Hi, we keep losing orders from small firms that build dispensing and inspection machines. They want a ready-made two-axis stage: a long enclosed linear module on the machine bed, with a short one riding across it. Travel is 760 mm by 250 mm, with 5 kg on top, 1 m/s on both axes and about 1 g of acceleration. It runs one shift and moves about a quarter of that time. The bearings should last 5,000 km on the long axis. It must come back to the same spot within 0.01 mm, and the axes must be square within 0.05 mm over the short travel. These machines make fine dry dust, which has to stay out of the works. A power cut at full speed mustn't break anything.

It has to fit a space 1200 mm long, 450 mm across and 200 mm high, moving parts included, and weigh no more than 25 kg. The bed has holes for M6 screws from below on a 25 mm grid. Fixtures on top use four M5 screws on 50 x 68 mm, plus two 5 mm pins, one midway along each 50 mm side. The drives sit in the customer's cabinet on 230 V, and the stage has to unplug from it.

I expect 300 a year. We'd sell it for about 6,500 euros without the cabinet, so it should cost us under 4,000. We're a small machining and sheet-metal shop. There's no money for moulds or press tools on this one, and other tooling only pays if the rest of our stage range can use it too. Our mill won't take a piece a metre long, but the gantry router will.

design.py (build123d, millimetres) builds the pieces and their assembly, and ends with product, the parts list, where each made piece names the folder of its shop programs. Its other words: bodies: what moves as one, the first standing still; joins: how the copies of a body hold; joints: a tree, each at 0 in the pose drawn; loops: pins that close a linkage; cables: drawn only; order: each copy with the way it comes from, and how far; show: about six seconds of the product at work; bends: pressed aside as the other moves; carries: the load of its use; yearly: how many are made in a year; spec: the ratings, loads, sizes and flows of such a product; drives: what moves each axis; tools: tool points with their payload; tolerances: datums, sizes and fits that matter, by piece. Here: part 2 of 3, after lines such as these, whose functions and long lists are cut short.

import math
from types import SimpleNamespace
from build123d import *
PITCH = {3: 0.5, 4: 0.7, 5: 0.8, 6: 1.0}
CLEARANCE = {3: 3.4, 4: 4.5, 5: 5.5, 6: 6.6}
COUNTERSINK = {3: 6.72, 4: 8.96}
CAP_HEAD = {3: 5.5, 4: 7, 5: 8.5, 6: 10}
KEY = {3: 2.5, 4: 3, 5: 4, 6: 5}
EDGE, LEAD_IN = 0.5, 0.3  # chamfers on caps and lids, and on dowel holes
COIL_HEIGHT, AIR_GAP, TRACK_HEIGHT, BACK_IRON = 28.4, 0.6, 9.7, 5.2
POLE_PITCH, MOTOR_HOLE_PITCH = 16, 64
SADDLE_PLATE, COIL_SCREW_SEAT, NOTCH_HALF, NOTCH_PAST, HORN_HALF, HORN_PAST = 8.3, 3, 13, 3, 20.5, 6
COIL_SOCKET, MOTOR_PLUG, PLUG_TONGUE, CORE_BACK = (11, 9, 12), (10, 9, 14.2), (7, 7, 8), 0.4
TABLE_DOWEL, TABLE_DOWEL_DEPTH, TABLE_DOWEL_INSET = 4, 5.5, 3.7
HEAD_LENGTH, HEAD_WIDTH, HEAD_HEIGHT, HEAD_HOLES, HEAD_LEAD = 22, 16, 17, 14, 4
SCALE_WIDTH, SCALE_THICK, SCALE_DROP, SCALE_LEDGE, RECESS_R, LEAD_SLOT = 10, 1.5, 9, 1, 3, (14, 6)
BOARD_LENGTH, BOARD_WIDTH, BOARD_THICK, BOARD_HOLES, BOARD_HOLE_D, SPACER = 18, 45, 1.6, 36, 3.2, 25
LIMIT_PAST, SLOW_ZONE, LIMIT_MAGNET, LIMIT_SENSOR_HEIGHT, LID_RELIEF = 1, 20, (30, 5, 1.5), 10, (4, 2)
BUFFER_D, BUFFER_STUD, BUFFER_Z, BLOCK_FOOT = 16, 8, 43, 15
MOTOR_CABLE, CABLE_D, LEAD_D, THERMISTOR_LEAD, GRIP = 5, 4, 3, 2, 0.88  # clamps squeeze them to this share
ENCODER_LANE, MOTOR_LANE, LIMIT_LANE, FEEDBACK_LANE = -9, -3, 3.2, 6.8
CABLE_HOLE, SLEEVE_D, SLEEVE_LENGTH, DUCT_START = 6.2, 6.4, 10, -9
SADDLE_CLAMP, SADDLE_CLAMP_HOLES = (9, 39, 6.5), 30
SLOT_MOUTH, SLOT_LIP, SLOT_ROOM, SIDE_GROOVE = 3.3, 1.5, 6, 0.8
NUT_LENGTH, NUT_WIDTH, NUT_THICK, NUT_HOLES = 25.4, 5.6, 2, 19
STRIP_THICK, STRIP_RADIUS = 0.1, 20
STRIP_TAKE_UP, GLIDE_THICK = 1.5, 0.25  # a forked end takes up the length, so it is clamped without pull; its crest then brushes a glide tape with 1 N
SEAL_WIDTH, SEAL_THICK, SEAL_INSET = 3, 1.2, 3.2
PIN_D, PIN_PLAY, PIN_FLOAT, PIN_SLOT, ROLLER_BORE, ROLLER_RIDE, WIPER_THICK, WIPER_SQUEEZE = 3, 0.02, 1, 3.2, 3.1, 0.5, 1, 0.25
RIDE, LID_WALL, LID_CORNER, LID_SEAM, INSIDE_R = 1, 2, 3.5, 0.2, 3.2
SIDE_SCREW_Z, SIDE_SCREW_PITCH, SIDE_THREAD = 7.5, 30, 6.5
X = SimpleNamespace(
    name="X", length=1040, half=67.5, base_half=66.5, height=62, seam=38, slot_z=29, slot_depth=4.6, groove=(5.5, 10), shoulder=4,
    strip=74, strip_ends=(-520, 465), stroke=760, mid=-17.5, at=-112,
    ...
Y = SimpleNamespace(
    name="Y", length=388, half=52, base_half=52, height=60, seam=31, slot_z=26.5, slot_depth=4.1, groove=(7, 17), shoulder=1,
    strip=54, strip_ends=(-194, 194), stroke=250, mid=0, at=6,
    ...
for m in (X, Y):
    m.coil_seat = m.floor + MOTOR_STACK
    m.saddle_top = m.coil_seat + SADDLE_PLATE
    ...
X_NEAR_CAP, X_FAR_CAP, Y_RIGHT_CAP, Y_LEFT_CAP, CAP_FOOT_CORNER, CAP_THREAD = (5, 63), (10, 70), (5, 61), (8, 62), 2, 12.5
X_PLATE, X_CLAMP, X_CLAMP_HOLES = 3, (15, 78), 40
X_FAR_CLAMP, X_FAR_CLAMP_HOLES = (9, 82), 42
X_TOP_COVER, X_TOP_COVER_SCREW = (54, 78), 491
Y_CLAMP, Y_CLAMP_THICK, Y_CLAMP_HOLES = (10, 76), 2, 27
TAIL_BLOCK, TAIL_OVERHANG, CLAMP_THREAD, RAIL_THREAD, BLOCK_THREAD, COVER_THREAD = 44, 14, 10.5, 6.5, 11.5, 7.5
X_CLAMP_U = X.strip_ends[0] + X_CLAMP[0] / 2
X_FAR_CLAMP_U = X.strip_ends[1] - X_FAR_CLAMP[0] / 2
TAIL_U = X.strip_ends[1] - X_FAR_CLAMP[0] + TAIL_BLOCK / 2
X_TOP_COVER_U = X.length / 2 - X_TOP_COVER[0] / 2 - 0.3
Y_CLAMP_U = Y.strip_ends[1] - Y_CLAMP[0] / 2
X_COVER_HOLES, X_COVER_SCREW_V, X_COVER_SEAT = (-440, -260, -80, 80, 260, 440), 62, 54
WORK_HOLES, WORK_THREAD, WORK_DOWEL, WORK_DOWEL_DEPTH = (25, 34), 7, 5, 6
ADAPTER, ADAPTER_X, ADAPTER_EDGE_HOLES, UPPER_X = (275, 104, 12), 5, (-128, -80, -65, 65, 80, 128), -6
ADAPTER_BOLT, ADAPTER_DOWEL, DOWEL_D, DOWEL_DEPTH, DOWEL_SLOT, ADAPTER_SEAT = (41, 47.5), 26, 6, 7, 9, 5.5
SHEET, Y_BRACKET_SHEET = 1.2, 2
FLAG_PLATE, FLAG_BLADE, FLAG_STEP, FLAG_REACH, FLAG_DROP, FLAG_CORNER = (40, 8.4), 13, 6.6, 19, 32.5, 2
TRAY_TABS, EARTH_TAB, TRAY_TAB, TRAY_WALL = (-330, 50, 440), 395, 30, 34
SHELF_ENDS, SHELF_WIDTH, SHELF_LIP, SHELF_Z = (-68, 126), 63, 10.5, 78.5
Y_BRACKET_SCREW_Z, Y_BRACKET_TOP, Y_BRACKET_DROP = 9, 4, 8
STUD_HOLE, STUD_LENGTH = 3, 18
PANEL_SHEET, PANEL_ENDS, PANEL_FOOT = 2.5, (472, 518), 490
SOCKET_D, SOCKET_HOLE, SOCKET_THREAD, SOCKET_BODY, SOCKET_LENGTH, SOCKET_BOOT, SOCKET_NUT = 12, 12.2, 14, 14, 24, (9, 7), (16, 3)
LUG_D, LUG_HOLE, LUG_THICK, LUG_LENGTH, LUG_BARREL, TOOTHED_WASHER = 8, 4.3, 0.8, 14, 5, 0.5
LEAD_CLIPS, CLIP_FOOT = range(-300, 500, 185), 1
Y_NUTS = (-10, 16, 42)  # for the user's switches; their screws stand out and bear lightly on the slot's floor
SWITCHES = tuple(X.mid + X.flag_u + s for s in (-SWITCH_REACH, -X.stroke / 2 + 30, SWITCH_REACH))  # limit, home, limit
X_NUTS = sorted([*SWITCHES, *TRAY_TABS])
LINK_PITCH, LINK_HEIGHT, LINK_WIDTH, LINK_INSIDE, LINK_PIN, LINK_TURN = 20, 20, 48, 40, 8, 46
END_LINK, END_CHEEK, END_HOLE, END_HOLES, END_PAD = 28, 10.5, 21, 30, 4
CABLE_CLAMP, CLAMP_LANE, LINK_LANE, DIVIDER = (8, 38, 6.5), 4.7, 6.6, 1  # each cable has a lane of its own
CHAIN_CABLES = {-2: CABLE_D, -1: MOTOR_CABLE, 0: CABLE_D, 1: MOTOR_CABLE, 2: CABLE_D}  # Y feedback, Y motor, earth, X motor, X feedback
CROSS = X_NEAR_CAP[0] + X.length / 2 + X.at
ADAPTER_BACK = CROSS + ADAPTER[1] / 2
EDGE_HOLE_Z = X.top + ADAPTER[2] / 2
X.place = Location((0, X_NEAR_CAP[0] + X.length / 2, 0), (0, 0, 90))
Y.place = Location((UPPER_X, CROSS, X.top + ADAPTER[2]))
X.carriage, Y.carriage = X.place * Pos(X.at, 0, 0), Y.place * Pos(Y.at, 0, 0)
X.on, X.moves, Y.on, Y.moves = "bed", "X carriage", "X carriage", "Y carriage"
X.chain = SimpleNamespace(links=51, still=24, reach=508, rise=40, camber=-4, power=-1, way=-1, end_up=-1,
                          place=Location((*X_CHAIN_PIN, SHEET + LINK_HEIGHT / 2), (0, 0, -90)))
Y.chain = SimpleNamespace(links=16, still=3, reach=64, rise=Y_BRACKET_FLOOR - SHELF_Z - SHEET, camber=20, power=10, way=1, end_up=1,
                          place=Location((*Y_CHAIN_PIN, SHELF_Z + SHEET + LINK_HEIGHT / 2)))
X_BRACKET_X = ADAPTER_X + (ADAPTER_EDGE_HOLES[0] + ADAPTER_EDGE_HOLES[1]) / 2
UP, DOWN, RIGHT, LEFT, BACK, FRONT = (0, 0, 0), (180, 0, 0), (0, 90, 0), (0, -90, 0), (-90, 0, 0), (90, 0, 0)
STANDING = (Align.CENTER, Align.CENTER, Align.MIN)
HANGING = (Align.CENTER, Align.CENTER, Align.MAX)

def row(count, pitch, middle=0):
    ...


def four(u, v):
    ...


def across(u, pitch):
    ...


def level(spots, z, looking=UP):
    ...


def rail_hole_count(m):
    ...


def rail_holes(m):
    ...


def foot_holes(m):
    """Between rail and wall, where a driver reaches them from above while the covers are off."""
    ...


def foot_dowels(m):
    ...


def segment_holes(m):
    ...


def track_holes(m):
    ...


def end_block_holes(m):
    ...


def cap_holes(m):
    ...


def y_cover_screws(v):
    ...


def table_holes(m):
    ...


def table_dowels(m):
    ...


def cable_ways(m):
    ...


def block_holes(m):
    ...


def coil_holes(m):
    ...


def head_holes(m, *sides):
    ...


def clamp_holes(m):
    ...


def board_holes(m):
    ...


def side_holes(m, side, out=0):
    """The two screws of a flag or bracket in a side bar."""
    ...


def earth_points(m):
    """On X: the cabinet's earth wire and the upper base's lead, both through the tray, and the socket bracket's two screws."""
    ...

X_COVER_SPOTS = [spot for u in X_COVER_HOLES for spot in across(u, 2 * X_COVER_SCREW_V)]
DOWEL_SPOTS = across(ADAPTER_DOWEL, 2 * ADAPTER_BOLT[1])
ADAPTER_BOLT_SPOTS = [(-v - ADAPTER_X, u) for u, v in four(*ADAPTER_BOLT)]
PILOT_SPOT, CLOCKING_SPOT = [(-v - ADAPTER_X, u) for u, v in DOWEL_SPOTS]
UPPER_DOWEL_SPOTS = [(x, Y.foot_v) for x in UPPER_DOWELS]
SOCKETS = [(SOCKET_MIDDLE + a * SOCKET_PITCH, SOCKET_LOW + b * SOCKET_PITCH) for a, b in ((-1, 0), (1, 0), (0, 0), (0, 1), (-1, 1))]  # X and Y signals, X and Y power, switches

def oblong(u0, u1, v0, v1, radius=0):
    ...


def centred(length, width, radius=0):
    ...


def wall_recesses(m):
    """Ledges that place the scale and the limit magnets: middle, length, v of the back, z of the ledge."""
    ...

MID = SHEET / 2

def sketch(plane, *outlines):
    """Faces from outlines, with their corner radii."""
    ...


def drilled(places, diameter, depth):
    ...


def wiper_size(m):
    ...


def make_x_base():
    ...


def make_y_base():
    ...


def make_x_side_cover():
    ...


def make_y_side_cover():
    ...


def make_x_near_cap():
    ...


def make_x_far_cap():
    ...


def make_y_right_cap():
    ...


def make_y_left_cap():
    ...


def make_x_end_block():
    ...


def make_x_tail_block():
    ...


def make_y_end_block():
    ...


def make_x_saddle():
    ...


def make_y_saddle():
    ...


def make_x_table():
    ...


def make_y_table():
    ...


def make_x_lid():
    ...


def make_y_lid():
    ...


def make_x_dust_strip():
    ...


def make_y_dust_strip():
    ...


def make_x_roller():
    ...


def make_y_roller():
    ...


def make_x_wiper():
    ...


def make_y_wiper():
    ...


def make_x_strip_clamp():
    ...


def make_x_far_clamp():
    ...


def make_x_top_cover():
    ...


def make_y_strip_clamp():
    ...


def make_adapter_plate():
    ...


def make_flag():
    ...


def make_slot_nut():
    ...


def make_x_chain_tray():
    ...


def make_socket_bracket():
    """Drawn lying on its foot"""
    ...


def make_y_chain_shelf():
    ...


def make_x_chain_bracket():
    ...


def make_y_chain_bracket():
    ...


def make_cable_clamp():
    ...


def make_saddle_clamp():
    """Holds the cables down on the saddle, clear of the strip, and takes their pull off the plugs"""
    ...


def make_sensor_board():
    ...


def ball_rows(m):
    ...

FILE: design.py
def make_rail(m):
    width, height = m.rail
    with BuildPart() as piece:
        with BuildSketch(Plane.YZ):
            Rectangle(width, height, align=(Align.CENTER, Align.MIN))
            with Locations(*ball_rows(m)):
                Circle(1, mode=Mode.SUBTRACT)
        extrude(amount=m.rail_length / 2, both=True)
        with Locations((0, 0, height)), GridLocations(m.rail_pitch, 0, rail_hole_count(m), 1):
            CounterBoreHole(1.75, 3, height - m.rail_web)
    return piece.part


def make_guide_block(m):
    length, width, height = m.block
    with BuildPart() as piece:
        extrude(sketch(Plane.YZ, oblong(-width / 2, width / 2, m.block_lift, height)), length / 2 - 5.5, both=True)
        extrude(sketch(Plane.YZ, oblong(0.3 - width / 2, width / 2 - 0.3, m.block_lift, height - 0.4, 1)), length / 2, both=True)  # ball returns and wipers
        with BuildSketch(Plane.YZ):
            Rectangle(m.rail[0] + 0.6, m.rail[1] + 0.3, align=(Align.CENTER, Align.MIN))
            with Locations(*ball_rows(m)):
                Circle(0.98, mode=Mode.SUBTRACT)
        extrude(amount=length, both=True, mode=Mode.SUBTRACT)
        drilled(level(four(m.block_holes[0] / 2, m.block_holes[1] / 2), height), 3, m.block_thread)
    return piece.part


def make_magnet_track(m):
    with BuildPart() as piece:
        Box(m.track, m.track_width, BACK_IRON, align=STANDING)
        with Locations((0, 0, BACK_IRON)), GridLocations(POLE_PITCH, 0, m.track // POLE_PITCH, 1):
            Box(POLE_PITCH - 3, m.track_width - 2, TRACK_HEIGHT - BACK_IRON, align=STANDING)
        with Locations(*level(segment_holes(m), TRACK_HEIGHT)):
            CounterBoreHole(CLEARANCE[4] / 2, 4, TRACK_HEIGHT - BACK_IRON)
    return piece.part


def plug_key():
    """One corner is cut, so that the plug goes in one way only."""
    u, v = PLUG_TONGUE[0] / 2, PLUG_TONGUE[1] / 2
    return [(-u, -v), (u, -v), (u, v - 2), (u - 2, v), (-u, v)]


def coil_socket(m):
    return Pos(MOTOR_PLUG[0] / 2 - COIL_SOCKET[0] - m.coil[0] / 2, MOTOR_LANE, -CORE_BACK)


def make_coil(m):
    length, width = m.coil
    with BuildPart() as piece:
        extrude(sketch(Plane.XY.offset(-COIL_HEIGHT), centred(length, width, 3)), COIL_HEIGHT - CORE_BACK)
        Box(length - 8, width - 18, CORE_BACK, align=HANGING)  # the core's ground back
        with Locations((-(length + COIL_SOCKET[0]) / 2, MOTOR_LANE, -CORE_BACK)):
            Box(*COIL_SOCKET, align=HANGING)
        extrude(sketch(Plane(coil_socket(m)), plug_key()), -PLUG_TONGUE[2], mode=Mode.SUBTRACT)
        drilled(level([(u - m.coil_at, v) for u, v in coil_holes(m)], 0), 5, 6)
    return piece.part


def make_motor_plug():
    with BuildPart() as piece:
        extrude(sketch(Plane.XY, centred(*MOTOR_PLUG[:2], 1)), MOTOR_PLUG[2])
        extrude(sketch(Plane.XY, plug_key()), EDGE - PLUG_TONGUE[2])
        chamfer(piece.faces().sort_by(Axis.Z)[0].edges(), EDGE)
    return piece.part


def make_sensor(height):
    with BuildPart() as piece:
        extrude(sketch(Plane.XY, centred(HEAD_LENGTH, HEAD_WIDTH, 1)), -height)
        drilled(level([(u, 0) for u in row(2, HEAD_HOLES)], 0), 3, 5)
    return piece.part


def make_tape(length, width, thick):
    with BuildPart() as piece:
        Box(length, width, thick, align=STANDING)
    return piece.part


def make_cable_sleeve(bore):
    """The cut along it, by which it goes onto the cable, is left off"""
    with BuildPart() as piece:
        Cylinder(SLEEVE_D / 2, SLEEVE_LENGTH, align=HANGING)
        Hole(bore / 2)
    return piece.part


def make_buffer(m):
    with BuildPart() as piece:
        Cylinder(BUFFER_D / 2, m.buffer, align=STANDING)
        fillet(piece.edges().sort_by(Axis.Z)[-1], 2)
        Cylinder(2, BUFFER_STUD, align=HANGING)
    return piece.part


def make_spacer():
    with BuildPart() as piece:
        with BuildSketch():
            RegularPolygon(2.75, 6, major_radius=False)
        extrude(amount=SPACER)
        drilled([Location((0, 0, 0), DOWN), Pos(0, 0, SPACER)], 3, 8)
    return piece.part


def make_photo_switch():
    """Its fork looks up, and the flag's blade passes through it."""
    blade = X.lid[1] + FLAG_REACH - MID - X.base_half
    with BuildPart() as piece:
        extrude(sketch(Plane.XZ, centred(NUT_LENGTH, 7, 3)), -2.5)
        fork = [(0, -3.5), (blade + 5.5, -3.5), (blade + 5.5, 14, 1), (blade + 2.5, 14), (blade + 2.5, 6), (blade - 2.5, 6), (blade - 2.5, 14), (blade - 6, 14, 1), (blade - 6, 6), (0, 6)]
        extrude(sketch(Plane.YZ, fork), 4, both=True)
        drilled([Location((u, 2.5, 0), BACK) for u in row(2, NUT_HOLES)], CLEARANCE[3], 2.5)
    return piece.part


def make_socket():
    """A threaded shell round the pins, a collar, and behind it the moulding that seals the joints and grips the cable's jacket."""
    r, (boot, taper) = SOCKET_BODY / 2, SOCKET_BOOT
    with BuildPart() as piece:
        Cylinder(SOCKET_D / 2, SOCKET_THREAD, align=STANDING)
        with BuildSketch():
            RegularPolygon(r, 6, major_radius=False)
        extrude(amount=-4)
        revolve(sketch(Plane.XZ, [(0, 0), (r - EDGE, 0), (r - EDGE, taper - SOCKET_LENGTH), (boot / 2, -SOCKET_LENGTH), (0, -SOCKET_LENGTH)]), Axis.Z)
        with BuildSketch(Plane.XY.offset(SOCKET_THREAD)):
            Circle(4.5)
            with Locations((-4.5, 0)):
                Rectangle(2, 1.5, mode=Mode.SUBTRACT)  # key
        extrude(amount=-9, mode=Mode.SUBTRACT)
    return piece.part


def make_socket_nut():
    with BuildPart() as piece:
        Cylinder(SOCKET_NUT[0] / 2, SOCKET_NUT[1], align=STANDING)
        Hole(SOCKET_D / 2)
        with Locations((0, 0, SOCKET_NUT[1])):
            Box(2 * SOCKET_NUT[0], 2, 1, align=HANGING, mode=Mode.SUBTRACT)  # for a tubular pin spanner
    return piece.part


def make_earth_lug():
    with BuildPart() as piece:
        Cylinder(LUG_D / 2, LUG_THICK, align=STANDING)
        extrude(sketch(Plane.XY, oblong(0, LUG_LENGTH - 6, -1.8, 1.8)), LUG_THICK)
        with Locations((LUG_LENGTH - 4, 0, LUG_BARREL / 2 + 0.1)):
            Cylinder(LUG_BARREL / 2, 8, rotation=RIGHT)
        Hole(LUG_HOLE / 2)
    return piece.part


def make_lead_clip():
    top = CLIP_FOOT + LEAD_D
    with BuildPart() as piece:
        extrude(sketch(Plane.YZ, [(2.6, 0), (14.6, 0), (14.6, top + 1, 1.5), (3, top + 1), (3, top), (13, top), (13, CLIP_FOOT), (2.6, CLIP_FOOT)]), 6, both=True)
    return piece.part


def make_toothed_washer():
    with BuildPart() as piece:
        Cylinder(LUG_D / 2, TOOTHED_WASHER, align=STANDING)
        Hole(LUG_HOLE / 2)
        with PolarLocations(LUG_D / 2, 8):
            Box(2, 0.8, 2, mode=Mode.SUBTRACT)
    return piece.part


def link_side(at, body, layer, clear=()):
    """One layer of both sides: a disc round a pin, and a body that stays clear of the neighbours' discs."""
    for side in (-1, 1):
        with BuildSketch(Plane.XZ.offset(side * layer[0])) as face:
            add(sketch(Plane.XY, body))
            for u in at:
                with Locations((u, 0)):
                    Circle(LINK_HEIGHT / 2 - 0.1)
            for u in clear:
                with Locations((u, 0)):
                    Circle(LINK_HEIGHT / 2 + 0.2, mode=Mode.SUBTRACT)
        extrude(face.sketch, side * (layer[1] - layer[0]))


CHEEK_SPLIT = (LINK_WIDTH + LINK_INSIDE) / 4
INNER_CHEEK, OUTER_CHEEK, WHOLE_CHEEK = (LINK_INSIDE / 2, CHEEK_SPLIT - 0.05), (CHEEK_SPLIT + 0.05, LINK_WIDTH / 2), (LINK_INSIDE / 2, LINK_WIDTH / 2)


def link_eyes(body, clear=()):
    link_side([0], body, OUTER_CHEEK, clear)
    Cylinder(LINK_PIN / 2 + 0.05, LINK_WIDTH, rotation=FRONT, mode=Mode.SUBTRACT)


def link_pins(at, body, clear=()):
    link_side([at], body, INNER_CHEEK, clear)
    with Locations(*[(at, v, 0) for v in row(2, 2 * CHEEK_SPLIT - 0.2)]):
        Cylinder(LINK_PIN / 2, (LINK_WIDTH - LINK_INSIDE) / 2 - 0.2, rotation=FRONT)


def make_chain_link():
    """Closed on the outside of the bend (-z), with a crossbar on the inside that snaps open, and dividers between the cables."""
    r, half = LINK_HEIGHT / 2, LINK_PITCH / 2
    body = oblong(half - 5.5, half + 5.5, -r, r)
    with BuildPart() as piece:
        link_eyes(body, [LINK_PITCH])
        link_pins(LINK_PITCH, body, [0])
        link_side([], body, WHOLE_CHEEK, [0, LINK_PITCH])
        with Locations((half, 0, -r)):
            Box(LINK_PITCH - 0.5, LINK_INSIDE - 0.4, 2, align=STANDING)
            Box(6, LINK_INSIDE, 2, align=STANDING)
        extrude(sketch(Plane.XZ, oblong(0.5, 3, 2 - r, 3 - r), oblong(0, 0.5, 2.2 - r, 3 - r)), LINK_INSIDE / 2 - 0.2, both=True)
        revolve(sketch(Plane.YZ, oblong(*row(2, LINK_INSIDE - 0.4), 2.2 - r, 3 - r)), Axis.Y, LINK_TURN + 2)  # a tongue closes the gap that opens in the bend
        with Locations((half, 0, r)):
            Box(6, LINK_INSIDE, 2, align=HANGING)
            Box(11, LINK_INSIDE - 0.4, 2, align=HANGING)
        with Locations(*[(half, v, 0) for v in row(len(CHAIN_CABLES) - 1, LINK_LANE)]):
            Box(4, DIVIDER, LINK_HEIGHT - 2)
    return piece.part


def chain_end(pins):
    """An open end link that pivots both ways and reaches along +x, with a pad under the cables."""
    r = LINK_HEIGHT / 2
    body = [(r / 2, -r), (END_LINK, -r), (END_LINK, END_CHEEK - r, 3), (r / 2, END_CHEEK - r)]
    with BuildPart() as piece:
        if pins:
            link_pins(0, body)
        else:
            link_eyes(body)
        link_side([], body, WHOLE_CHEEK, [0])
        with Locations((END_HOLE, 0, -r)):
            Box(2 * (END_LINK - END_HOLE), LINK_INSIDE, END_PAD, align=STANDING)
        drilled(level(across(END_HOLE, END_HOLES), END_PAD - r), CLEARANCE[3], END_PAD)
    return piece.part


def make_chain_fixed_end():
    return chain_end(pins=True)


def make_chain_moving_end():
    return chain_end(pins=False)


def screw(size, length, head, key):
    """A shank under a turned head (r, z), with a hexagon socket, or a cross recess if it takes no key."""
    top, tip = head[-1][1], 0.12 * size
    with BuildPart() as piece:
        revolve(sketch(Plane.XZ, [(0, -length), (size / 2 - tip, -length), (size / 2, tip - length), *head, (0, top)]), Axis.Z)
        with BuildSketch(Plane.XY.offset(top)):
            if key:
                RegularPolygon(key / 2, 6, major_radius=False)
            else:
                Rectangle(size, 0.22 * size)
                Rectangle(0.22 * size, size)
        extrude(amount=-0.42 * size, mode=Mode.SUBTRACT)
    return piece.part


def make_cap_screw(size, length):
    r = CAP_HEAD[size] / 2
    return screw(size, length, [(size / 2, 0), (r, 0), (r, 0.9 * size), (r - 0.1 * size, size)], KEY[size])


def make_countersunk_screw(size, length):
    r = COUNTERSINK[size] / 2
    return screw(size, length, [(size / 2, size / 2 - r), (r, 0)], KEY[size] - 0.5)


def make_button_screw(size, length):
    r = 0.95 * size
    return screw(size, length, [(size / 2, 0), (r, 0), (r, 0.08 * size), (0.77 * size, 0.4 * size, 0.8 * size), (0.39 * size, 0.55 * size)], KEY[size] - 0.5)


def make_pan_screw(length):
    return screw(3, length, [(1.5, 0), (2.8, 0), (2.8, 1.9, 1.2), (1.6, 2.4)], None)


def make_pin(diameter, length):
    with BuildPart() as piece:
        Cylinder(diameter / 2, length, align=STANDING)
        chamfer(piece.edges().filter_by(GeomType.CIRCLE), diameter / 10)
    return piece.part


def make_lock_nut():
    with BuildPart() as piece:
        with BuildSketch():
            RegularPolygon(2.75, 6, major_radius=False)
        extrude(amount=2.4)
        Cylinder(2.4, 4, align=STANDING)
        Hole(1.5)
    return piece.part


def make_stud():
    """Self-clinching: its ribbed head, which is pressed flush into the sheet, is left off"""
    with BuildPart() as piece:
        Cylinder(STUD_HOLE / 2, STUD_LENGTH, align=STANDING)
    return piece.part


# ---------------------------------------------------------------- how the chains lie

def chain_headings(chain, travel=0):
    """Each link's angle with the carriage so far from its drawn place: a flat run, the bend, and an arched upper run."""
    def headings(start, top):
        arch = lambda k: top + chain.camber * (max(k - start, 3) / (chain.links - 1 - start)) ** chain.power
        return [max(0, min((k - start) * LINK_TURN, arch(k))) for k in range(chain.links)]

    def miss(start, top):
        u, z = chain_pins(headings(start, top))[-1]
        return complex(u - chain.reach - chain.way * travel, z - chain.rise)

    start, top, step = (chain.links - 5 + (chain.reach + chain.way * travel) / LINK_PITCH) / 2, 175 - chain.camber / 2, 0.001
    for _ in range(20):
        off = miss(start, top)
        a, b = (miss(start + step, top) - off) / step, (miss(start, top + step) - off) / step
        start, top = start - (off / b).imag / (a / b).imag, top - (off / a).imag / (b / a).imag
    return headings(start, top)


def chain_pins(headings):
    pins = [(0, 0)]
    for angle in map(math.radians, headings):
        pins.append((pins[-1][0] + LINK_PITCH * math.cos(angle), pins[-1][1] + LINK_PITCH * math.sin(angle)))
    return pins


def chain_bends(chain, travel=0):
    headings = chain_headings(chain, travel)
    return [b - a for a, b in zip([0] + headings, headings)]


for m in (X, Y):
    lie = chain_headings(m.chain)
    m.links = [m.chain.place * Location((u, 0, z), (0, -angle, 0)) for (u, z), angle in zip(chain_pins(lie), lie)]
    m.fixed_end = m.chain.place * Rot(0, 0, 180)
    m.moving_end = m.chain.place * Location((m.chain.reach, 0, m.chain.rise), (0, 180, 0) if m is X else (0, 0, 180))
CHAIN_ENDS = [X.fixed_end, X.moving_end, Y.fixed_end, Y.moving_end]
TRAY = X.place * Pos(0, X.base_half, 0)
ADAPTER_PLACE = Pos(ADAPTER_X, CROSS, X.top)
TURNED = Rot(0, 0, 180)


def roller_places(m):
    sets = [(u, m.lift_z, m.rollers[0]) for u in (-m.lift_u, m.lift_u)] + [(u, m.press_z, m.rollers[1]) for u in (-m.press_u, m.press_u)]
    return [m.carriage * Location((u, v, z), BACK) for u, z, count in sets for v in row(count, m.roller[1] + 0.2)]


def pin_lengths(m):
    """The pins drop into open slots with their rollers on: the table's bars keep the lifting ones in, and the lid's walls the pressing ones."""
    return 2 * m.bar[1] - PIN_FLOAT, 2 * (m.lid[1] - LID_WALL) - PIN_FLOAT


def pin_places(m, pressing):
    u, z = (m.press_u, m.press_z) if pressing else (m.lift_u, m.lift_z)
    return [m.carriage * Location((end * u, -pin_lengths(m)[pressing] / 2, z), BACK) for end in (-1, 1)]


def earth_places():
    """Under the toothed washers: two on the tray, two on the socket bracket, one on the upper base."""
    sheets = (SHEET, SHEET, PANEL_SHEET, PANEL_SHEET)
    return [X.place * at * Pos(0, 0, thick) for at, thick in zip(earth_points(X), sheets)] + [Y.place * earth_points(Y)[0] * TURNED]


def lug_place(m):
    return earth_places()[1 if m is X else 4] * Pos(0, 0, TOOTHED_WASHER)


def seal_places(m):
    return level(across(0, 2 * (m.mouth + SEAL_INSET)), m.height - SEAL_THICK)


def scale_place(m):
    return m.place * Location((m.mid, -m.wall - SCALE_LEDGE, m.scale_z), BACK)


def wiper_places(m):
    return [m.carriage * Location((end * (m.lid[0] - LID_WALL), 0, m.ceiling - wiper_size(m)[0] / 2), looking) for end, looking in ((-1, RIGHT), (1, LEFT))]


def buffer_places(m):
    faces = (X_CLAMP_U + X_CLAMP[0] / 2, TAIL_U - TAIL_BLOCK / 2 + TAIL_OVERHANG) if m is X else row(2, 2 * Y_CLAMP_U - Y_CLAMP[0])
    return [m.place * at for u, looking in zip(faces, (RIGHT, LEFT)) for at in level(across(u, 2 * m.buffer_v), BUFFER_Z, looking)]


if __name__ == "__main__":
    m3x8, m3x12, m3x25 = (make_cap_screw(3, length) for length in (8, 12, 25))
    m4x10, m4x25, m6x16, m6x25 = (make_cap_screw(*size) for size in ((4, 10), (4, 25), (6, 16), (6, 25)))
    m5x8, m5x12 = (make_cap_screw(5, length) for length in (8, 12))
    sunk3x6, sunk3x10, sunk3x14, sunk4x12, sunk4x16 = (make_countersunk_screw(*size) for size in ((3, 6), (3, 10), (3, 14), (4, 12), (4, 16)))
    button3x5, button3x6, button4x6, button4x10 = (make_button_screw(*size) for size in ((3, 5), (3, 6), (4, 6), (4, 10)))
    x_rail, y_rail, x_block, y_block = make_rail(X), make_rail(Y), make_guide_block(X), make_guide_block(Y)
    x_track, y_track, x_cover, y_cover = make_magnet_track(X), make_magnet_track(Y), make_x_side_cover(), make_y_side_cover()
    link, slot_nut, pan3x8, socket = make_chain_link(), make_slot_nut(), make_pan_screw(8), make_socket()
    assembly = Compound(children=[
        X.place * make_x_base(),  # X base-1
        *[X.place * at * x_rail for at in level(across(X.mid, 2 * X.rail_v), X.rail_seat)],  # X rail
        *[X.place * at * m3x8 for at in level(rail_holes(X), X.rail_seat + X.rail_web)],  # X rail screw
        *[X.place * Pos(u, 0, X.floor) * x_track for u in row(X.tracks, X.track, X.mid)],  # X magnet track
        *[X.place * at * m4x10 for at in level(track_holes(X), X.floor + BACK_IRON)],  # X track screw, thread lock
        scale_place(X) * make_tape(X.scale, SCALE_WIDTH, SCALE_THICK),  # X encoder scale-1
        X.place * Pos(X_CLAMP_U, 0, 0) * make_x_end_block(),  # X end block-1
        X.place * Pos(TAIL_U, 0, 0) * make_x_tail_block(),  # X tail block-1
        *[X.place * at * m6x25 for at in level(end_block_holes(X), X.rail_seat + BLOCK_FOOT)],  # X end screw
        *[at * make_buffer(X) for at in buffer_places(X)],  # X buffer
        *[X.place * Rot(0, 0, turn) * x_cover for turn in (180, 0)],  # X side cover
        *[X.place * at * m3x12 for at in level(X_COVER_SPOTS, X_COVER_SEAT)],  # X cover screw
        *[X.place * at * make_tape(X.length - 1, SEAL_WIDTH, SEAL_THICK) for at in seal_places(X)],  # X strip magnet
        X.place * TURNED * Pos(X.length / 2, 0, 0) * make_x_near_cap(),  # X near cap-1
        X.place * Pos(X.length / 2, 0, 0) * make_x_far_cap(),  # X far cap-1
        *[X.place * Location((-X.length / 2 - X_NEAR_CAP[0], v, z), LEFT) * sunk4x16 for v, z in cap_holes(X)],  # X cap screw
        *[X.place * Location((X.length / 2 + X_FAR_CAP[0], v, z), RIGHT) * sunk4x16 for v, z in cap_holes(X)],  # X cap screw
        X.place * make_x_dust_strip(),  # X dust strip-1
        X.place * Pos(X_CLAMP_U, 0, X.height + STRIP_THICK) * make_x_strip_clamp(),  # X strip clamp-1
        X.place * Pos(X_FAR_CLAMP_U, 0, X.height + STRIP_THICK) * make_x_far_clamp(),  # X far clamp-1
        X.place * Pos(X_TOP_COVER_U, 0, X.height) * make_x_top_cover(),  # X top cover-1
        *[X.place * at * sunk4x12 for at in level(across(X_CLAMP_U, X_CLAMP_HOLES), X.height + STRIP_THICK + X_PLATE)],  # X clamp screw
        *[X.place * at * sunk3x10 for at in level(across(X_FAR_CLAMP_U, X_FAR_CLAMP_HOLES), X.height + STRIP_THICK + X_PLATE)],  # X far clamp screw
        *[X.place * at * sunk4x12 for at in level(across(X_TOP_COVER_SCREW, X_CLAMP_HOLES), X.height + X_PLATE)],  # X top cover screw

        *[X.carriage * at * x_block for at in level(four(X.block_u, X.rail_v), X.rail_seat)],  # X guide block
        X.carriage * make_x_saddle(),  # X saddle-1
        *[X.carriage * at * m3x25 for at in level(block_holes(X), X.saddle_top)],  # X saddle screw
        X.carriage * Pos(X.coil_at, 0, X.coil_seat) * make_coil(X),  # X motor coil-1
        *[X.carriage * at * m5x8 for at in level(coil_holes(X), X.coil_seat + COIL_SCREW_SEAT)],  # X coil screw, thread lock
        X.carriage * make_x_table(),  # X table-1
        *[X.carriage * at * m5x12 for at in level(table_holes(X), X.table_seat)],  # X table screw, thread lock
        *[at * make_x_roller() for at in roller_places(X)],  # X roller
        *[at * make_pin(PIN_D - PIN_PLAY, pin_lengths(X)[0]) for at in pin_places(X, False)],  # X lifting pin
        *[at * make_pin(PIN_D - PIN_PLAY, pin_lengths(X)[1]) for at in pin_places(X, True)],  # X pressing pin
        X.carriage * make_x_lid(),  # X lid-1
        *[at * make_x_wiper() for at in wiper_places(X)],  # X wiper
        X.carriage * Location((0, 0, X.ceiling), DOWN) * make_tape(2 * X.lift_u, X.strip, GLIDE_THICK),  # X glide tape-1
        *[X.carriage * at * sunk3x14 for at in level(four(*X.lid_screw), X.lid_top)],  # X lid screw

        ADAPTER_PLACE * make_adapter_plate(),  # Adapter plate-1
        *[X.carriage * at * make_pin(DOWEL_D, 14) for at in level(DOWEL_SPOTS, X.top - DOWEL_DEPTH)],  # Adapter dowel
        *[ADAPTER_PLACE * at * m6x16 for at in level(ADAPTER_BOLT_SPOTS, ADAPTER_SEAT)],  # Adapter screw, thread lock
        *[ADAPTER_PLACE * at * make_pin(DOWEL_D, 14) for at in level(UPPER_DOWEL_SPOTS, ADAPTER[2] - DOWEL_DEPTH)],  # Y base dowel
        *[Y.place * at * m4x25 for at in level(foot_holes(Y), Y.foot_seat)],  # Y base screw

        Y.place * make_y_base(),  # Y base-1
        *[Y.place * at * y_rail for at in level(across(Y.mid, 2 * Y.rail_v), Y.rail_seat)],  # Y rail
        *[Y.place * at * m3x8 for at in level(rail_holes(Y), Y.rail_seat + Y.rail_web)],  # Y rail screw
        *[Y.place * Pos(u, 0, Y.floor) * y_track for u in row(Y.tracks, Y.track, Y.mid)],  # Y magnet track
        *[Y.place * at * m4x10 for at in level(track_holes(Y), Y.floor + BACK_IRON)],  # Y track screw, thread lock
        scale_place(Y) * make_tape(Y.scale, SCALE_WIDTH, SCALE_THICK),  # Y encoder scale-1
        *[Y.place * Location((u, v, z + LIMIT_MAGNET[1] / 2), FRONT) * make_tape(*LIMIT_MAGNET) for u, _, v, z in wall_recesses(Y)[1:]],  # Y limit magnet
        *[Y.place * Pos(u, 0, 0) * make_y_end_block() for u in (-Y_CLAMP_U, Y_CLAMP_U)],  # Y end block
        *[Y.place * at * m4x25 for at in level(end_block_holes(Y), Y.rail_seat + BLOCK_FOOT)],  # Y end screw
        *[at * make_buffer(Y) for at in buffer_places(Y)],  # Y buffer
        *[Y.place * Rot(0, 0, turn) * y_cover for turn in (180, 0)],  # Y side cover
        *[Y.place * at * sunk3x6 for at in y_cover_screws(Y.half)],  # Y cover screw
        *[Y.place * at * make_tape(Y.length - 1, SEAL_WIDTH, SEAL_THICK) for at in seal_places(Y)],  # Y strip magnet
        Y.place * TURNED * Pos(Y.length / 2, 0, 0) * make_y_left_cap(),  # Y left cap-1

        Y.place * Pos(Y.length / 2, 0, 0) * make_y_right_cap(),  # Y right cap-1
        *[Y.place * Location((-Y.length / 2 - Y_LEFT_CAP[0], v, z), LEFT) * sunk4x16 for v, z in cap_holes(Y)],  # Y cap screw
        *[Y.place * Location((Y.length / 2 + Y_RIGHT_CAP[0], v, z), RIGHT) * sunk4x16 for v, z in cap_holes(Y)],  # Y cap screw
        Y.place * make_y_dust_strip(),  # Y dust strip-1
        *[Y.place * Pos(u, 0, Y.height + STRIP_THICK) * make_y_strip_clamp() for u in (-Y_CLAMP_U, Y_CLAMP_U)],  # Y strip clamp
        *[Y.place * at * button4x10 for u in (-Y_CLAMP_U, Y_CLAMP_U) for at in level(across(u, Y_CLAMP_HOLES), Y.height + STRIP_THICK + Y_CLAMP_THICK)],  # Y clamp screw

        *[Y.carriage * at * y_block for at in level(four(Y.block_u, Y.rail_v), Y.rail_seat)],  # Y guide block
        Y.carriage * make_y_saddle(),  # Y saddle-1
        *[Y.carriage * at * m3x25 for at in level(block_holes(Y), Y.saddle_top)],  # Y saddle screw
        Y.carriage * Pos(Y.coil_at, 0, Y.coil_seat) * make_coil(Y),  # Y motor coil-1
        *[Y.carriage * at * m5x8 for at in level(coil_holes(Y), Y.coil_seat + COIL_SCREW_SEAT)],  # Y coil screw, thread lock
        Y.carriage * make_y_table(),  # Y table-1
        *[Y.carriage * at * m4x10 for at in level(table_holes(Y), Y.table_seat)],  # Y table screw, thread lock
        *[at * make_y_roller() for at in roller_places(Y)],  # Y roller
        *[at * make_pin(PIN_D - PIN_PLAY, pin_lengths(Y)[0]) for at in pin_places(Y, False)],  # Y lifting pin
        *[at * make_pin(PIN_D - PIN_PLAY, pin_lengths(Y)[1]) for at in pin_places(Y, True)],  # Y pressing pin
        Y.carriage * make_y_lid(),  # Y lid-1
        *[at * make_y_wiper() for at in wiper_places(Y)],  # Y wiper
        Y.carriage * Location((0, 0, Y.ceiling), DOWN) * make_tape(2 * Y.lift_u, Y.strip, GLIDE_THICK),  # Y glide tape-1
        *[Y.carriage * at * sunk3x10 for at in level(four(*Y.lid_screw), Y.lid_top)],  # Y lid screw

        Y.carriage * Pos(0, -Y.head_v, Y.coil_seat) * make_sensor(LIMIT_SENSOR_HEIGHT),  # Y limit sensor-1
        *[Y.carriage * at * m3x12 for at in level(head_holes(Y, 1), Y.saddle_top)],  # Y sensor screw
        *[m.carriage * at * make_pin(TABLE_DOWEL, 10) for m in (X, Y) for at in level(table_dowels(m), m.under - TABLE_DOWEL_DEPTH)],  # Table dowel
        *[m.carriage * Pos(m.coil_at, 0, m.coil_seat) * coil_socket(m) * make_motor_plug() for m in (X, Y)],  # Motor plug
        *[m.carriage * Pos(m.clamp_u, 0, m.saddle_top) * make_saddle_clamp() for m in (X, Y)],  # Saddle clamp
        *[m.carriage * at * sunk3x14 for m in (X, Y) for at in level(clamp_holes(m), m.saddle_top + SADDLE_CLAMP[2])],  # Saddle clamp screw
        *[m.carriage * cable_ways(m)[0] * make_cable_sleeve(MOTOR_CABLE) for m in (X, Y)],  # Power cable sleeve
        *[m.carriage * cable_ways(m)[1] * make_cable_sleeve(CABLE_D) for m in (X, Y)],  # Signal cable sleeve
        *[m.carriage * Pos(0, m.head_v, m.coil_seat) * make_sensor(HEAD_HEIGHT) for m in (X, Y)],  # Encoder read head
        *[m.carriage * at * m3x12 for m in (X, Y) for at in level(head_holes(m, -1), m.saddle_top)],  # Read head screw
        *[m.carriage * Pos(m.board_u, 0, m.board_z) * make_sensor_board() for m in (X, Y)],  # Sensor board
        *[m.carriage * at * make_spacer() for m in (X, Y) for at in level(board_holes(m), m.coil_seat, DOWN)],  # Board spacer
        *[m.carriage * at * m3x12 for m in (X, Y) for at in level(board_holes(m), m.saddle_top)],  # Spacer screw
        *[m.carriage * at * button3x6 for m in (X, Y) for at in level(board_holes(m), m.board_z, DOWN)],  # Board screw, thread lock
        X.carriage * Pos(X.flag_u, X.lid[1], X.height + SIDE_SCREW_Z) * make_flag(),  # Flag-1
        Y.carriage * TURNED * Pos(Y.flag_u, Y.lid[1], Y.height + SIDE_SCREW_Z) * make_flag(),  # Flag-2
        *[m.carriage * at * button4x6 for m, side in ((X, 1), (Y, -1)) for at in side_holes(m, side, SHEET)],  # Flag screw
        *[TRAY * Location((u, -SLOT_LIP, X.slot_z), BACK) * slot_nut for u in X_NUTS],  # Slot nut
        *[Y.place * Location((u, SLOT_LIP - Y.base_half, Y.slot_z), FRONT) * slot_nut for u in Y_NUTS],  # Slot nut
        *[Y.place * Location((u, Y.slot_depth - 8 - Y.base_half, Y.slot_z), FRONT) * pan3x8 for nut in Y_NUTS for u in row(2, NUT_HOLES, nut)],  # Slot screw
        *[TRAY * Pos(u, 0, X.slot_z) * make_photo_switch() for u in SWITCHES],  # Photo switch
        *[TRAY * Location((u, 2.5, X.slot_z), BACK) * button3x6 for switch in SWITCHES for u in row(2, NUT_HOLES, switch)],  # Switch screw

        TRAY * make_x_chain_tray(),  # X chain tray-1
        *[TRAY * Location((u, SHEET, X.slot_z), BACK) * button3x5 for tab in TRAY_TABS for u in row(2, NUT_HOLES, tab)],  # Tray screw
        *[TRAY * Pos(u, 0, SHEET) * make_lead_clip() for u in LEAD_CLIPS],  # Lead clip
        TRAY * Rot(*BACK) * make_socket_bracket(),  # Socket bracket-1
        *[at * Pos(0, 0, TOOTHED_WASHER) * button4x10 for at in earth_places()[2:4]],  # Panel screw
        *[TRAY * Location((PANEL_ENDS[1] - PANEL_SHEET, v, z), RIGHT) * socket for v, z in SOCKETS[:2]],  # Signal socket
        *[TRAY * Location((PANEL_ENDS[1] - PANEL_SHEET, v, z), RIGHT) * socket for v, z in SOCKETS[2:4]],  # Power socket
        TRAY * Location((PANEL_ENDS[1] - PANEL_SHEET, *SOCKETS[4]), RIGHT) * socket,  # Limit socket-1
        *[TRAY * Location((PANEL_ENDS[1], v, z), RIGHT) * make_socket_nut() for v, z in SOCKETS],  # Socket nut
        *[at * make_toothed_washer() for at in earth_places()],  # Toothed washer
        *[lug_place(m) * make_earth_lug() for m in (X, Y)],  # Earth lug
        *[at * button4x10 for at in (earth_places()[0] * Pos(0, 0, TOOTHED_WASHER), lug_place(X) * Pos(0, 0, LUG_THICK))],  # X earth screw
        lug_place(Y) * Pos(0, 0, LUG_THICK) * button4x6,  # Y earth screw-1
        Pos(X_BRACKET_X, ADAPTER_BACK, EDGE_HOLE_Z) * make_x_chain_bracket(),  # X chain bracket-1
        Pos(0, ADAPTER_BACK, SHELF_Z) * make_y_chain_shelf(),  # Y chain shelf-1
        Y.carriage * Pos(0, Y.lid[1], Y.height + Y_BRACKET_SCREW_Z) * make_y_chain_bracket(),  # Y chain bracket-1
        *[Location((ADAPTER_X + x, ADAPTER_BACK + SHEET, EDGE_HOLE_Z), BACK) * button4x6 for x in ADAPTER_EDGE_HOLES[:4]],  # Bracket screw
        *[Y.carriage * at * button4x6 for at in side_holes(Y, 1, Y_BRACKET_SHEET)],  # Bracket screw
        *[m.fixed_end * make_chain_fixed_end() for m in (X, Y)],  # Chain fixed end
        *[m.moving_end * make_chain_moving_end() for m in (X, Y)],  # Chain moving end
        *[at * link for at in X.links],  # X chain link
        *[at * link for at in Y.links],  # Y chain link
        *[end * Pos(END_HOLE, 0, END_PAD - LINK_HEIGHT / 2) * make_cable_clamp() for end in CHAIN_ENDS],  # Cable clamp
        *[end * at * make_stud() for end in CHAIN_ENDS for at in level(across(END_HOLE, END_HOLES), -LINK_HEIGHT / 2 - SHEET)],  # Stud
        *[end * at * make_lock_nut() for end in CHAIN_ENDS for at in level(across(END_HOLE, END_HOLES), END_PAD + CABLE_CLAMP[2] - LINK_HEIGHT / 2)],  # Stud nut
    ])


# ---------------------------------------------------------------- parts list

def copies(name, count, first=1):
    return [f"{name}-{k}" for k in range(first, first + count)]


def own(m, name, count=1, first=1):
    return copies(f"{m.name} {name}", count, first)


def shared(m, name, count=1):
    """A module's copies of a piece that both have."""
    return copies(name, count, 1 + count * (m is Y))


def made(material, finish, *names, **more):
    return {name: {"folder": name.lower().replace(" ", "_"), "material": material, "finish": finish, **more} for name in names}


def standard(kind, *names, finish="stainless steel"):
    return {name: {"bought": kind, "finish": finish} for name in names}


def threads(size, spots, top, depth, male=False, pitch=None):
    return [{"male": male, "d": size, "pitch": pitch or PITCH[size], "from": [u, v, top], "to": [u, v, top - depth]} for u, v in spots]


def units(m, motor, guide, grams):
    coil, track, rail, block = grams
    return {
        f"{m.name} motor coil": {"bought": motor, "finish": "black plastic", "material": "steel", "grams": coil, "threads": threads(5, [(u - m.coil_at, v) for u, v in coil_holes(m)], 0, 6)},
        f"{m.name} magnet track": {"bought": motor, "finish": "nickel", "material": "steel", "grams": track},
        f"{m.name} rail": {"bought": guide, "finish": "steel", "material": "bearing steel 100Cr6", "grams": rail},
        f"{m.name} guide block": {"bought": guide, "finish": "steel", "material": "bearing steel 100Cr6", "grams": block,
                                  "threads": threads(3, four(m.block_holes[0] / 2, m.block_holes[1] / 2), m.block[2], m.block_thread)},
        f"{m.name} encoder scale": {"bought": f"magnetic scale tape 10 x 1.5, 2 mm poles, with a written reference mark, self-adhesive, {m.scale} long", "finish": "dark grey plastic",
                                    "grams": round(0.06 * m.scale)},
        f"{m.name} buffer": {"bought": f"polyurethane buffer {BUFFER_D} x {m.buffer}, 85 Shore A, with M4 stud", "finish": "black rubber", "material": "TPU", "grams": 2 + m.buffer // 4,
                             "threads": threads(4, [(0, 0)], 0, BUFFER_STUD, male=True)},
        **{f"{m.name} {job} pin": {"bought": f"ground stainless shaft 3 f7, {length} long", "finish": "stainless steel", "material": "stainless steel 304"}
           for job, length in zip(("lifting", "pressing"), pin_lengths(m))},
        f"{m.name} glide tape": {"bought": f"UHMW-PE glide tape {m.strip} x {GLIDE_THICK}, self-adhesive, cut to length", "finish": "white plastic", "material": "HDPE"},
        f"{m.name} strip magnet": {"bought": f"flexible magnet tape 3 x 1.2, self-adhesive, {m.length - 1} long", "finish": "black plastic", "grams": round(0.013 * m.length)},
    }


SILVER, BLACK, STAINLESS = "anodised aluminium", "black anodised", "stainless steel"
CHAIN = {"bought": "drag chain 15 x 40, R25, closed outside, with snap-open crossbars, dividers and pivoting ends", "material": "PA6-GF30", "finish": "#26262b plastic", "grams": 8}
SOCKET = {"finish": "black plastic", "material": "brass", "grams": 16, "threads": threads(SOCKET_D, [(0, 0)], SOCKET_THREAD, SOCKET_THREAD, male=True, pitch=1)}
SLEEVE = {"finish": "black rubber", "material": "silicone", "grams": 0.2}

pieces = {
    **made("aluminium 6063-T6", SILVER, "X base", "Y base", "X side cover", "Y side cover"),
    **made("aluminium 6061-T6", BLACK, "X near cap", "X far cap", "Y left cap", "Y right cap", "Cable clamp", "Saddle clamp"),
    **made("aluminium 6061-T6", SILVER, "X end block", "X tail block", "Y end block", "X saddle", "Y saddle", "X table", "Y table", "X lid", "Y lid",
           "Adapter plate", "X strip clamp", "X far clamp", "X top cover"),
    **made("stainless steel 304", STAINLESS, "Y strip clamp", "Flag", "Slot nut", "X chain tray", "Y chain shelf", "X chain bracket", "Y chain bracket", "Socket bracket"),
    **made("stainless spring steel 301", STAINLESS, "X dust strip", "Y dust strip", flexible=True),
    **made("acetal (POM)", "white plastic", "X roller", "Y roller"),
    **made("felt", "grey felt", "X wiper", "Y wiper"),
    **made("FR4", "green", "Sensor board"),
    **units(X, "iron-core linear servo motor 55 wide, 165 N, 594 N peak, 230 V 2.5 A, with double-insulated thermistor", "linear guide MGN12H, rail 970 with two blocks", (1250, 640, 620, 54)),
    **units(Y, "iron-core linear servo motor 45 wide, 54.5 N, 181.5 N peak, 230 V 2.1 A, with double-insulated thermistor", "linear guide MGN9H, rail 365 with two blocks", (560, 340, 137, 26)),
    "Encoder read head": {"bought": "magnetic linear encoder read head 1 um, 5 V, RS-422, gap 0.1 to 1.5, with reference sensor", "finish": "blue plastic", "material": "zinc", "grams": 16,
                          "threads": threads(3, [(u, 0) for u in row(2, HEAD_HOLES)], 0, 5)},
    "Y limit sensor": {"bought": "potted Hall limit sensor 5 V, north and south outputs, normally closed, with lead", "finish": "black plastic", "material": "zinc", "grams": 9,
                       "threads": threads(3, [(u, 0) for u in row(2, HEAD_HOLES)], 0, 5)},
    "Y limit magnet": {"bought": "neodymium bar magnet 30 x 5 x 1.5, poled through its thickness, north marked", "finish": "nickel", "material": "steel", "grams": 1.7},
    "Photo switch": {"bought": "slotted photo switch 24 V 15 mA, NPN, with lead", "finish": "black plastic", "material": "PBT-GF30", "grams": 3},
    "Motor plug": {"bought": "keyed latching angle plug, 3 + PE, 600 V 12 A, moulded onto the motor cable", "finish": "black plastic", "material": "PBT-GF30 V0", "grams": 3},
    "Power cable sleeve": {"bought": "slit silicone cable sleeve 6.4 x 5, cut to length", **SLEEVE},
    "Signal cable sleeve": {"bought": "slit silicone cable sleeve 6.4 x 4, cut to length", **SLEEVE},
    "Board spacer": {"bought": "hexagon spacer M3 x 25, female at both ends", "finish": "brass", "material": "brass", "grams": 5,
                     "threads": threads(3, [(0, 0)], 8, 8) + threads(3, [(0, 0)], SPACER, 8)},
    "Power socket": {"bought": "M12 S-coded bulkhead connector, 3 + PE, PE bonded to its shell, 630 V 12 A, IP67, moulded onto the motor cable", **SOCKET},
    "Signal socket": {"bought": "M12 A-coded bulkhead connector, 17 poles, 30 V 1.5 A, IP67, moulded onto the feedback cable", **SOCKET},
    "Limit socket": {"bought": "M12 A-coded bulkhead connector, 5 poles, 60 V 4 A, IP67, moulded onto three leads as a splitter", **SOCKET},
    "Socket nut": {"bought": "round slotted panel nut M12 x 1", "finish": "nickel", "material": "brass", "threads": threads(SOCKET_D, [(0, 0)], SOCKET_NUT[1], SOCKET_NUT[1], pitch=1)},
    "Earth lug": {"bought": "crimp ring terminal M4, 1.5 mm2", "finish": "tin", "material": "copper"},
    "Toothed washer": {"bought": "toothed lock washer DIN 6797 A 4.3", "finish": "stainless steel", "material": "stainless steel 304"},
    "Lead clip": {"bought": "self-adhesive cable clip 12 x 12", "finish": "black plastic", "material": "PA6"},
    **{name: CHAIN for name in ("X chain link", "Y chain link", "Chain fixed end", "Chain moving end")},
    **standard("ISO4762 M3x8", "X rail screw", "Y rail screw"),
    **standard("ISO4762 M3x12", "X cover screw", "Read head screw", "Y sensor screw", "Spacer screw"),
    **standard("ISO4762 M3x25", "X saddle screw", "Y saddle screw"),
    **standard("ISO4762 M4x10", "X track screw, thread lock", "Y track screw, thread lock", "Y table screw, thread lock"),
    **standard("ISO4762 M4x25 12.9", "Y end screw", "Y base screw", finish="blackened steel"),  # tightened to 3.5 N m: they hold the end blocks down against the buffers' blow
    **standard("ISO4762 M5x8", "X coil screw, thread lock", "Y coil screw, thread lock"),
    **standard("ISO4762 M5x12", "X table screw, thread lock"),
    **standard("ISO4762 M6x16", "Adapter screw, thread lock"),
    **standard("ISO4762 M6x25", "X end screw"),
    **standard("ISO10642 M3x6", "Y cover screw"),
    **standard("ISO10642 M3x10", "Y lid screw", "X far clamp screw"),
    **standard("ISO10642 M3x14", "X lid screw", "Saddle clamp screw"),
    **standard("ISO10642 M4x12", "X clamp screw", "X top cover screw"),
    **standard("ISO10642 M4x16", "X cap screw", "Y cap screw"),
    **standard("ISO7380 M3x5", "Tray screw"),
    **standard("ISO7380 M3x6", "Board screw, thread lock", "Switch screw"),
    **standard("ISO7380 M4x6", "Flag screw", "Bracket screw", "Y earth screw"),
    **standard("ISO7380 M4x10", "Y clamp screw", "X earth screw", "Panel screw"),
    **standard("ISO7045 M3x8", "Slot screw"),
    **standard("ISO2338 4x10", "Table dowel"),
    **standard("ISO2338 6x14", "Adapter dowel", "Y base dowel"),
    **standard("STUD M3x18", "Stud"),
    **standard("ISO10511 M3", "Stud nut"),
}


# ---------------------------------------------------------------- bodies, joints and joins

def point(place, *at):
    return list((place * Pos(*at)).position)


def way(place, *along):
    return list((place * Pos(*along)).position - place.position)


def carriage_copies(m):
    counts = {"guide block": 4, "saddle": 1, "saddle screw": 16, "motor coil": 1, "coil screw, thread lock": len(coil_holes(m)), "table": 1, "table screw, thread lock": 4,
              "roller": 2 * sum(m.rollers), "lifting pin": 2, "pressing pin": 2, "lid": 1, "wiper": 2, "glide tape": 1, "lid screw": 4, "chain bracket": 1}
    both = {"Encoder read head": 1, "Read head screw": 2, "Sensor board": 1, "Board spacer": 2, "Board screw, thread lock": 2, "Spacer screw": 2, "Flag": 1, "Flag screw": 2, "Chain moving end": 1,
            "Table dowel": 2, "Motor plug": 1, "Saddle clamp": 1, "Saddle clamp screw": 2, "Power cable sleeve": 1, "Signal cable sleeve": 1}
    return [c for name, count in counts.items() for c in own(m, name, count)] + [c for name, count in both.items() for c in shared(m, name, count)]


def chain_end_copies(k):
    return [f"Cable clamp-{k}", *copies("Stud", 2, 2 * k - 1), *copies("Stud nut", 2, 2 * k - 1)]


def link_body(m, k):
    return f"{m.name} chain {k + 1}" if k >= m.chain.still else m.on


def moving_links(m):
    return range(m.chain.still, m.chain.links)


def slide(m):
    return {"name": m.name, "type": "slide", "on": m.on, "moves": m.moves, "at": point(m.carriage, 0, 0, m.rail_seat + m.rail[1]), "axis": way(m.place, 1, 0, 0),
            "range": row(2, m.stroke, m.mid - m.at)}


def chain_hinges(m):
    bends = chain_bends(m.chain)
    return [{"name": link_body(m, k), "type": "hinge", "limp": True, "on": link_body(m, k - 1), "moves": link_body(m, k), "at": point(m.links[k], 0, 0, 0),
             "axis": way(m.chain.place, 0, -1, 0), "range": [-bends[k], LINK_TURN - bends[k]]} for k in moving_links(m)]


def module_joins(m):
    one = lambda name: own(m, name)[0]
    return [[one("encoder scale"), one("base"), "glue"],
            *[[magnet, side, "glue"] for magnet, side in zip(own(m, "strip magnet", 2), own(m, "side cover", 2))],
            *[[felt, one("lid"), "glue"] for felt in own(m, "wiper", 2)],
            [one("glide tape"), one("lid"), "glue"],
            [*shared(m, "Motor plug"), one("motor coil"), "press"],  # its latch is left off
            *[[dowel, one("saddle"), "press"] for dowel in shared(m, "Table dowel", 2)],
            *[[*shared(m, f"{kind} cable sleeve"), one("table"), "press"] for kind in ("Power", "Signal")]]


def strip_lifters(m):
    """Only rollers, wipers and glide tape touch the strip."""
    counts = {"saddle": 1, "table": 1, "table screw, thread lock": 4, "roller": 2 * sum(m.rollers), "lifting pin": 2, "pressing pin": 2, "lid": 1, "wiper": 2}
    passing = [c for name, count in counts.items() for c in own(m, name, count)] + shared(m, "Table dowel", 2)
    return [[own(m, "dust strip")[0], c] for c in passing]


UPPER_BODY = {"base": 1, "rail": 2, "rail screw": len(rail_holes(Y)), "magnet track": Y.tracks, "track screw, thread lock": len(track_holes(Y)), "encoder scale": 1, "limit magnet": 2,
              "end block": 2, "end screw": 4, "side cover": 2, "cover screw": 4, "strip magnet": 2, "left cap": 1, "right cap": 1, "cap screw": 8, "dust strip": 1,
              "strip clamp": 2, "clamp screw": 4, "base screw": len(foot_holes(Y)), "base dowel": 2, "buffer": 4, "earth screw": 1, "chain shelf": 1}
STUDDED = ["X chain tray-1", "X chain bracket-1", "Y chain shelf-1", "Y chain bracket-1"]


# ---------------------------------------------------------------- tolerances

def close_sizes():
    """Piece, datums and features: the seats that set the air gap and the read head's gap, and the dowel holes."""
    seat = lambda *at: {"at": list(at), "place": 0.03, "ra": 1.6}
    dowels = lambda spots, z, zone=0.05: [{"at": [*spot, z], "size": "H7", "position": zone} for spot in spots]
    for m, spots in ((X, DOWEL_SPOTS), (Y, across(0, 2 * WORK_HOLES[1]))):
        yield (f"{m.name} base", [[0, 0, 0], [m.mid, m.datum, m.rail_seat + 0.7]],
               [*[seat(m.mid, v, m.rail_seat) for v in row(2, 2 * m.rail_v + 6)], seat(0, 0, m.floor), seat(m.mid, -m.wall - SCALE_LEDGE, m.scale_z),
                *dowels(foot_dowels(m), 3, 0.15 if m is X else 0.05)])  # the bed takes one round and one diamond pin
        yield f"{m.name} saddle", [[m.block_u, m.rail_v, m.block_top], [m.block_u, m.fence, m.block_top - 1]], [seat(0, 0, m.coil_seat), *dowels(table_dowels(m), m.under - 3)]
        yield f"{m.name} table", [[0, -m.neck, m.under]], dowels(spots, m.top - 3) + dowels(table_dowels(m), m.under + 3)
    yield "Adapter plate", [[PILOT_SPOT[0], 0, 0]], [seat(PILOT_SPOT[0], 0, ADAPTER[2]), *dowels([PILOT_SPOT, *UPPER_DOWEL_SPOTS], ADAPTER[2] - 3)]


# ---------------------------------------------------------------- order of assembly

def put(names, source=(0, 0, 1), travel=90):
    return {"put": [names] if isinstance(names, str) else names, "from": list(source), "travel": travel}


def group(name, first, *steps):
    return {"group": name, "steps": [{"put": [first]}, *steps]}


def sides_of(m):
    """Ahead, behind, the chain's side, the far side."""
    return [way(m.place, *along) for along in ((1, 0, 0), (-1, 0, 0), (0, 1, 0), (0, -1, 0))]


def drive_steps(m):
    """The slider goes onto its blocks before any magnet track is in the base. Then it is rolled over the first tracks, and the rest are laid where it stood."""
    one = lambda name: own(m, name)[0]
    (ahead, behind, _, _), below = sides_of(m), (0, 0, -1)
    blocks, buffers, saddle_screws, per_track = own(m, "guide block", 4), own(m, "buffer", 4), own(m, "saddle screw", 16), len(segment_holes(m))
    if m is X:
        ends, nuts, magnets, limits = ["X end block-1", "X tail block-1"], copies("Slot nut", len(X_NUTS)), [], []
    else:
        ends, nuts = own(m, "end block", 2), copies("Slot nut", len(Y_NUTS), len(X_NUTS) + 1)
        magnets, limits = [put(own(m, "limit magnet", 2))], [put(one("limit sensor"), below), put(own(m, "sensor screw", 2))]
    sensors = group(f"{m.name} sensors", shared(m, "Sensor board")[0], put(shared(m, "Board spacer", 2)), put(shared(m, "Board screw, thread lock", 2), below))
    slider = group(f"{m.name} slider", one("saddle"), put(shared(m, "Table dowel", 2)),
                   put(one("motor coil"), below), put(own(m, "coil screw, thread lock", len(coil_holes(m)))),
                   put(f"@{m.name} sensors", below), put(shared(m, "Spacer screw", 2)),
                   put(shared(m, "Encoder read head"), below), put(shared(m, "Read head screw", 2)), *limits)
    rolling = blocks + saddle_screws + [c for step in sensors["steps"] + slider["steps"] for c in step["put"] if not c.startswith("@")]
    free, covered = [], []
    for k, u in enumerate(row(m.tracks, m.track, m.mid)):
        steps = [put(own(m, "magnet track", 1, k + 1)), put(own(m, "track screw, thread lock", per_track, k * per_track + 1))]
        if abs(u - m.at) > m.track / 2 + m.saddle[0]:
            free += steps
        else:
            covered += [step | {"aside": dict.fromkeys(rolling, way(m.place, m.park, 0, 0))} for step in steps]
    return [
        put(own(m, "rail", 2)), put(own(m, "rail screw", len(rail_holes(m)))), put(one("encoder scale")), *magnets,
        put(blocks[1:3], behind, m.length), put([blocks[0], blocks[3]], behind, m.length),
        *[put(nut, ahead, m.length + NUT_LENGTH) for nut in nuts],
        sensors, slider, put(f"@{m.name} slider"), put(saddle_screws), *free, *covered,
        group(f"{m.name} first stop", ends[0], put(buffers[:2], ahead, 20)), put(f"@{m.name} first stop"),
        group(f"{m.name} last stop", ends[1], put(buffers[2:], behind, 20)), put(f"@{m.name} last stop"), put(own(m, "end screw", 4)),
    ]


def axle_steps(m, pressing):
    """Each pin takes its rollers on the bench and is laid into its slots."""
    count, steps = m.rollers[pressing], []
    for k, pin in enumerate(own(m, "pressing pin" if pressing else "lifting pin", 2)):
        name, rollers = f"{m.name} axle {2 * pressing + k + 1}", own(m, "roller", count, 2 * m.rollers[0] * pressing + k * count + 1)
        steps += [group(name, pin, *[put(r, sides_of(m)[2], 120) for r in rollers]), put(f"@{name}")]
    return steps


def closing_steps(m):
    """The strip is clamped last, with the lid shut: first its pierced end, then, smoothed flat, its forked end."""
    one = lambda name: own(m, name)[0]
    ahead, behind, chain_side, far_side = sides_of(m)
    cap_screws = own(m, "cap screw", 2 * len(cap_holes(m)))
    if m is X:
        caps, cover_screws = ["X near cap-1", "X far cap-1"], [put(own(m, "cover screw", len(X_COVER_SPOTS)))]
        clamps = [step for plate, screw in (("strip clamp", "clamp screw"), ("far clamp", "far clamp screw"), ("top cover", "top cover screw"))
                  for step in (put(one(plate)), put(own(m, screw, 2)))]
    else:
        caps, cover_screws = ["Y left cap-1", "Y right cap-1"], [put(own(m, "cover screw", 2), chain_side), put(own(m, "cover screw", 2, 3), far_side)]
        clamps = [step for k in (1, 2) for step in (put(own(m, "strip clamp", 1, k)), put(own(m, "clamp screw", 2, 2 * k - 1)))]
    return [
        put(shared(m, "Motor plug")), put(shared(m, "Saddle clamp")), put(shared(m, "Saddle clamp screw", 2)),
        put(own(m, "side cover", 2)), *cover_screws, put(own(m, "strip magnet", 2)),
        put(caps[0], behind), put(cap_screws[:len(cap_holes(m))], behind), put(caps[1], ahead), put(cap_screws[len(cap_holes(m)):], ahead),
        put(one("table")), put(own(m, "table screw, thread lock", 4)), put(shared(m, "Power cable sleeve") + shared(m, "Signal cable sleeve"), chain_side),
        *axle_steps(m, False), put(one("dust strip")), *axle_steps(m, True),
        group(f"{m.name} hood", one("lid"), put([*own(m, "wiper", 2), one("glide tape")], (0, 0, -1))), put(f"@{m.name} hood"), put(own(m, "lid screw", 4)), *clamps,
    ]


def chain_end_steps(k, end, up=1):
    clamp, *rest = chain_end_copies(k)
    return [put(rest[:2], (0, 0, -up)), put(end, (0, 0, up)), put(clamp, (0, 0, up)), put(rest[2:], (0, 0, up))]


FROM_LEFT, FROM_BACK, FROM_FRONT = (-1, 0, 0), (0, 1, 0), (0, -1, 0)
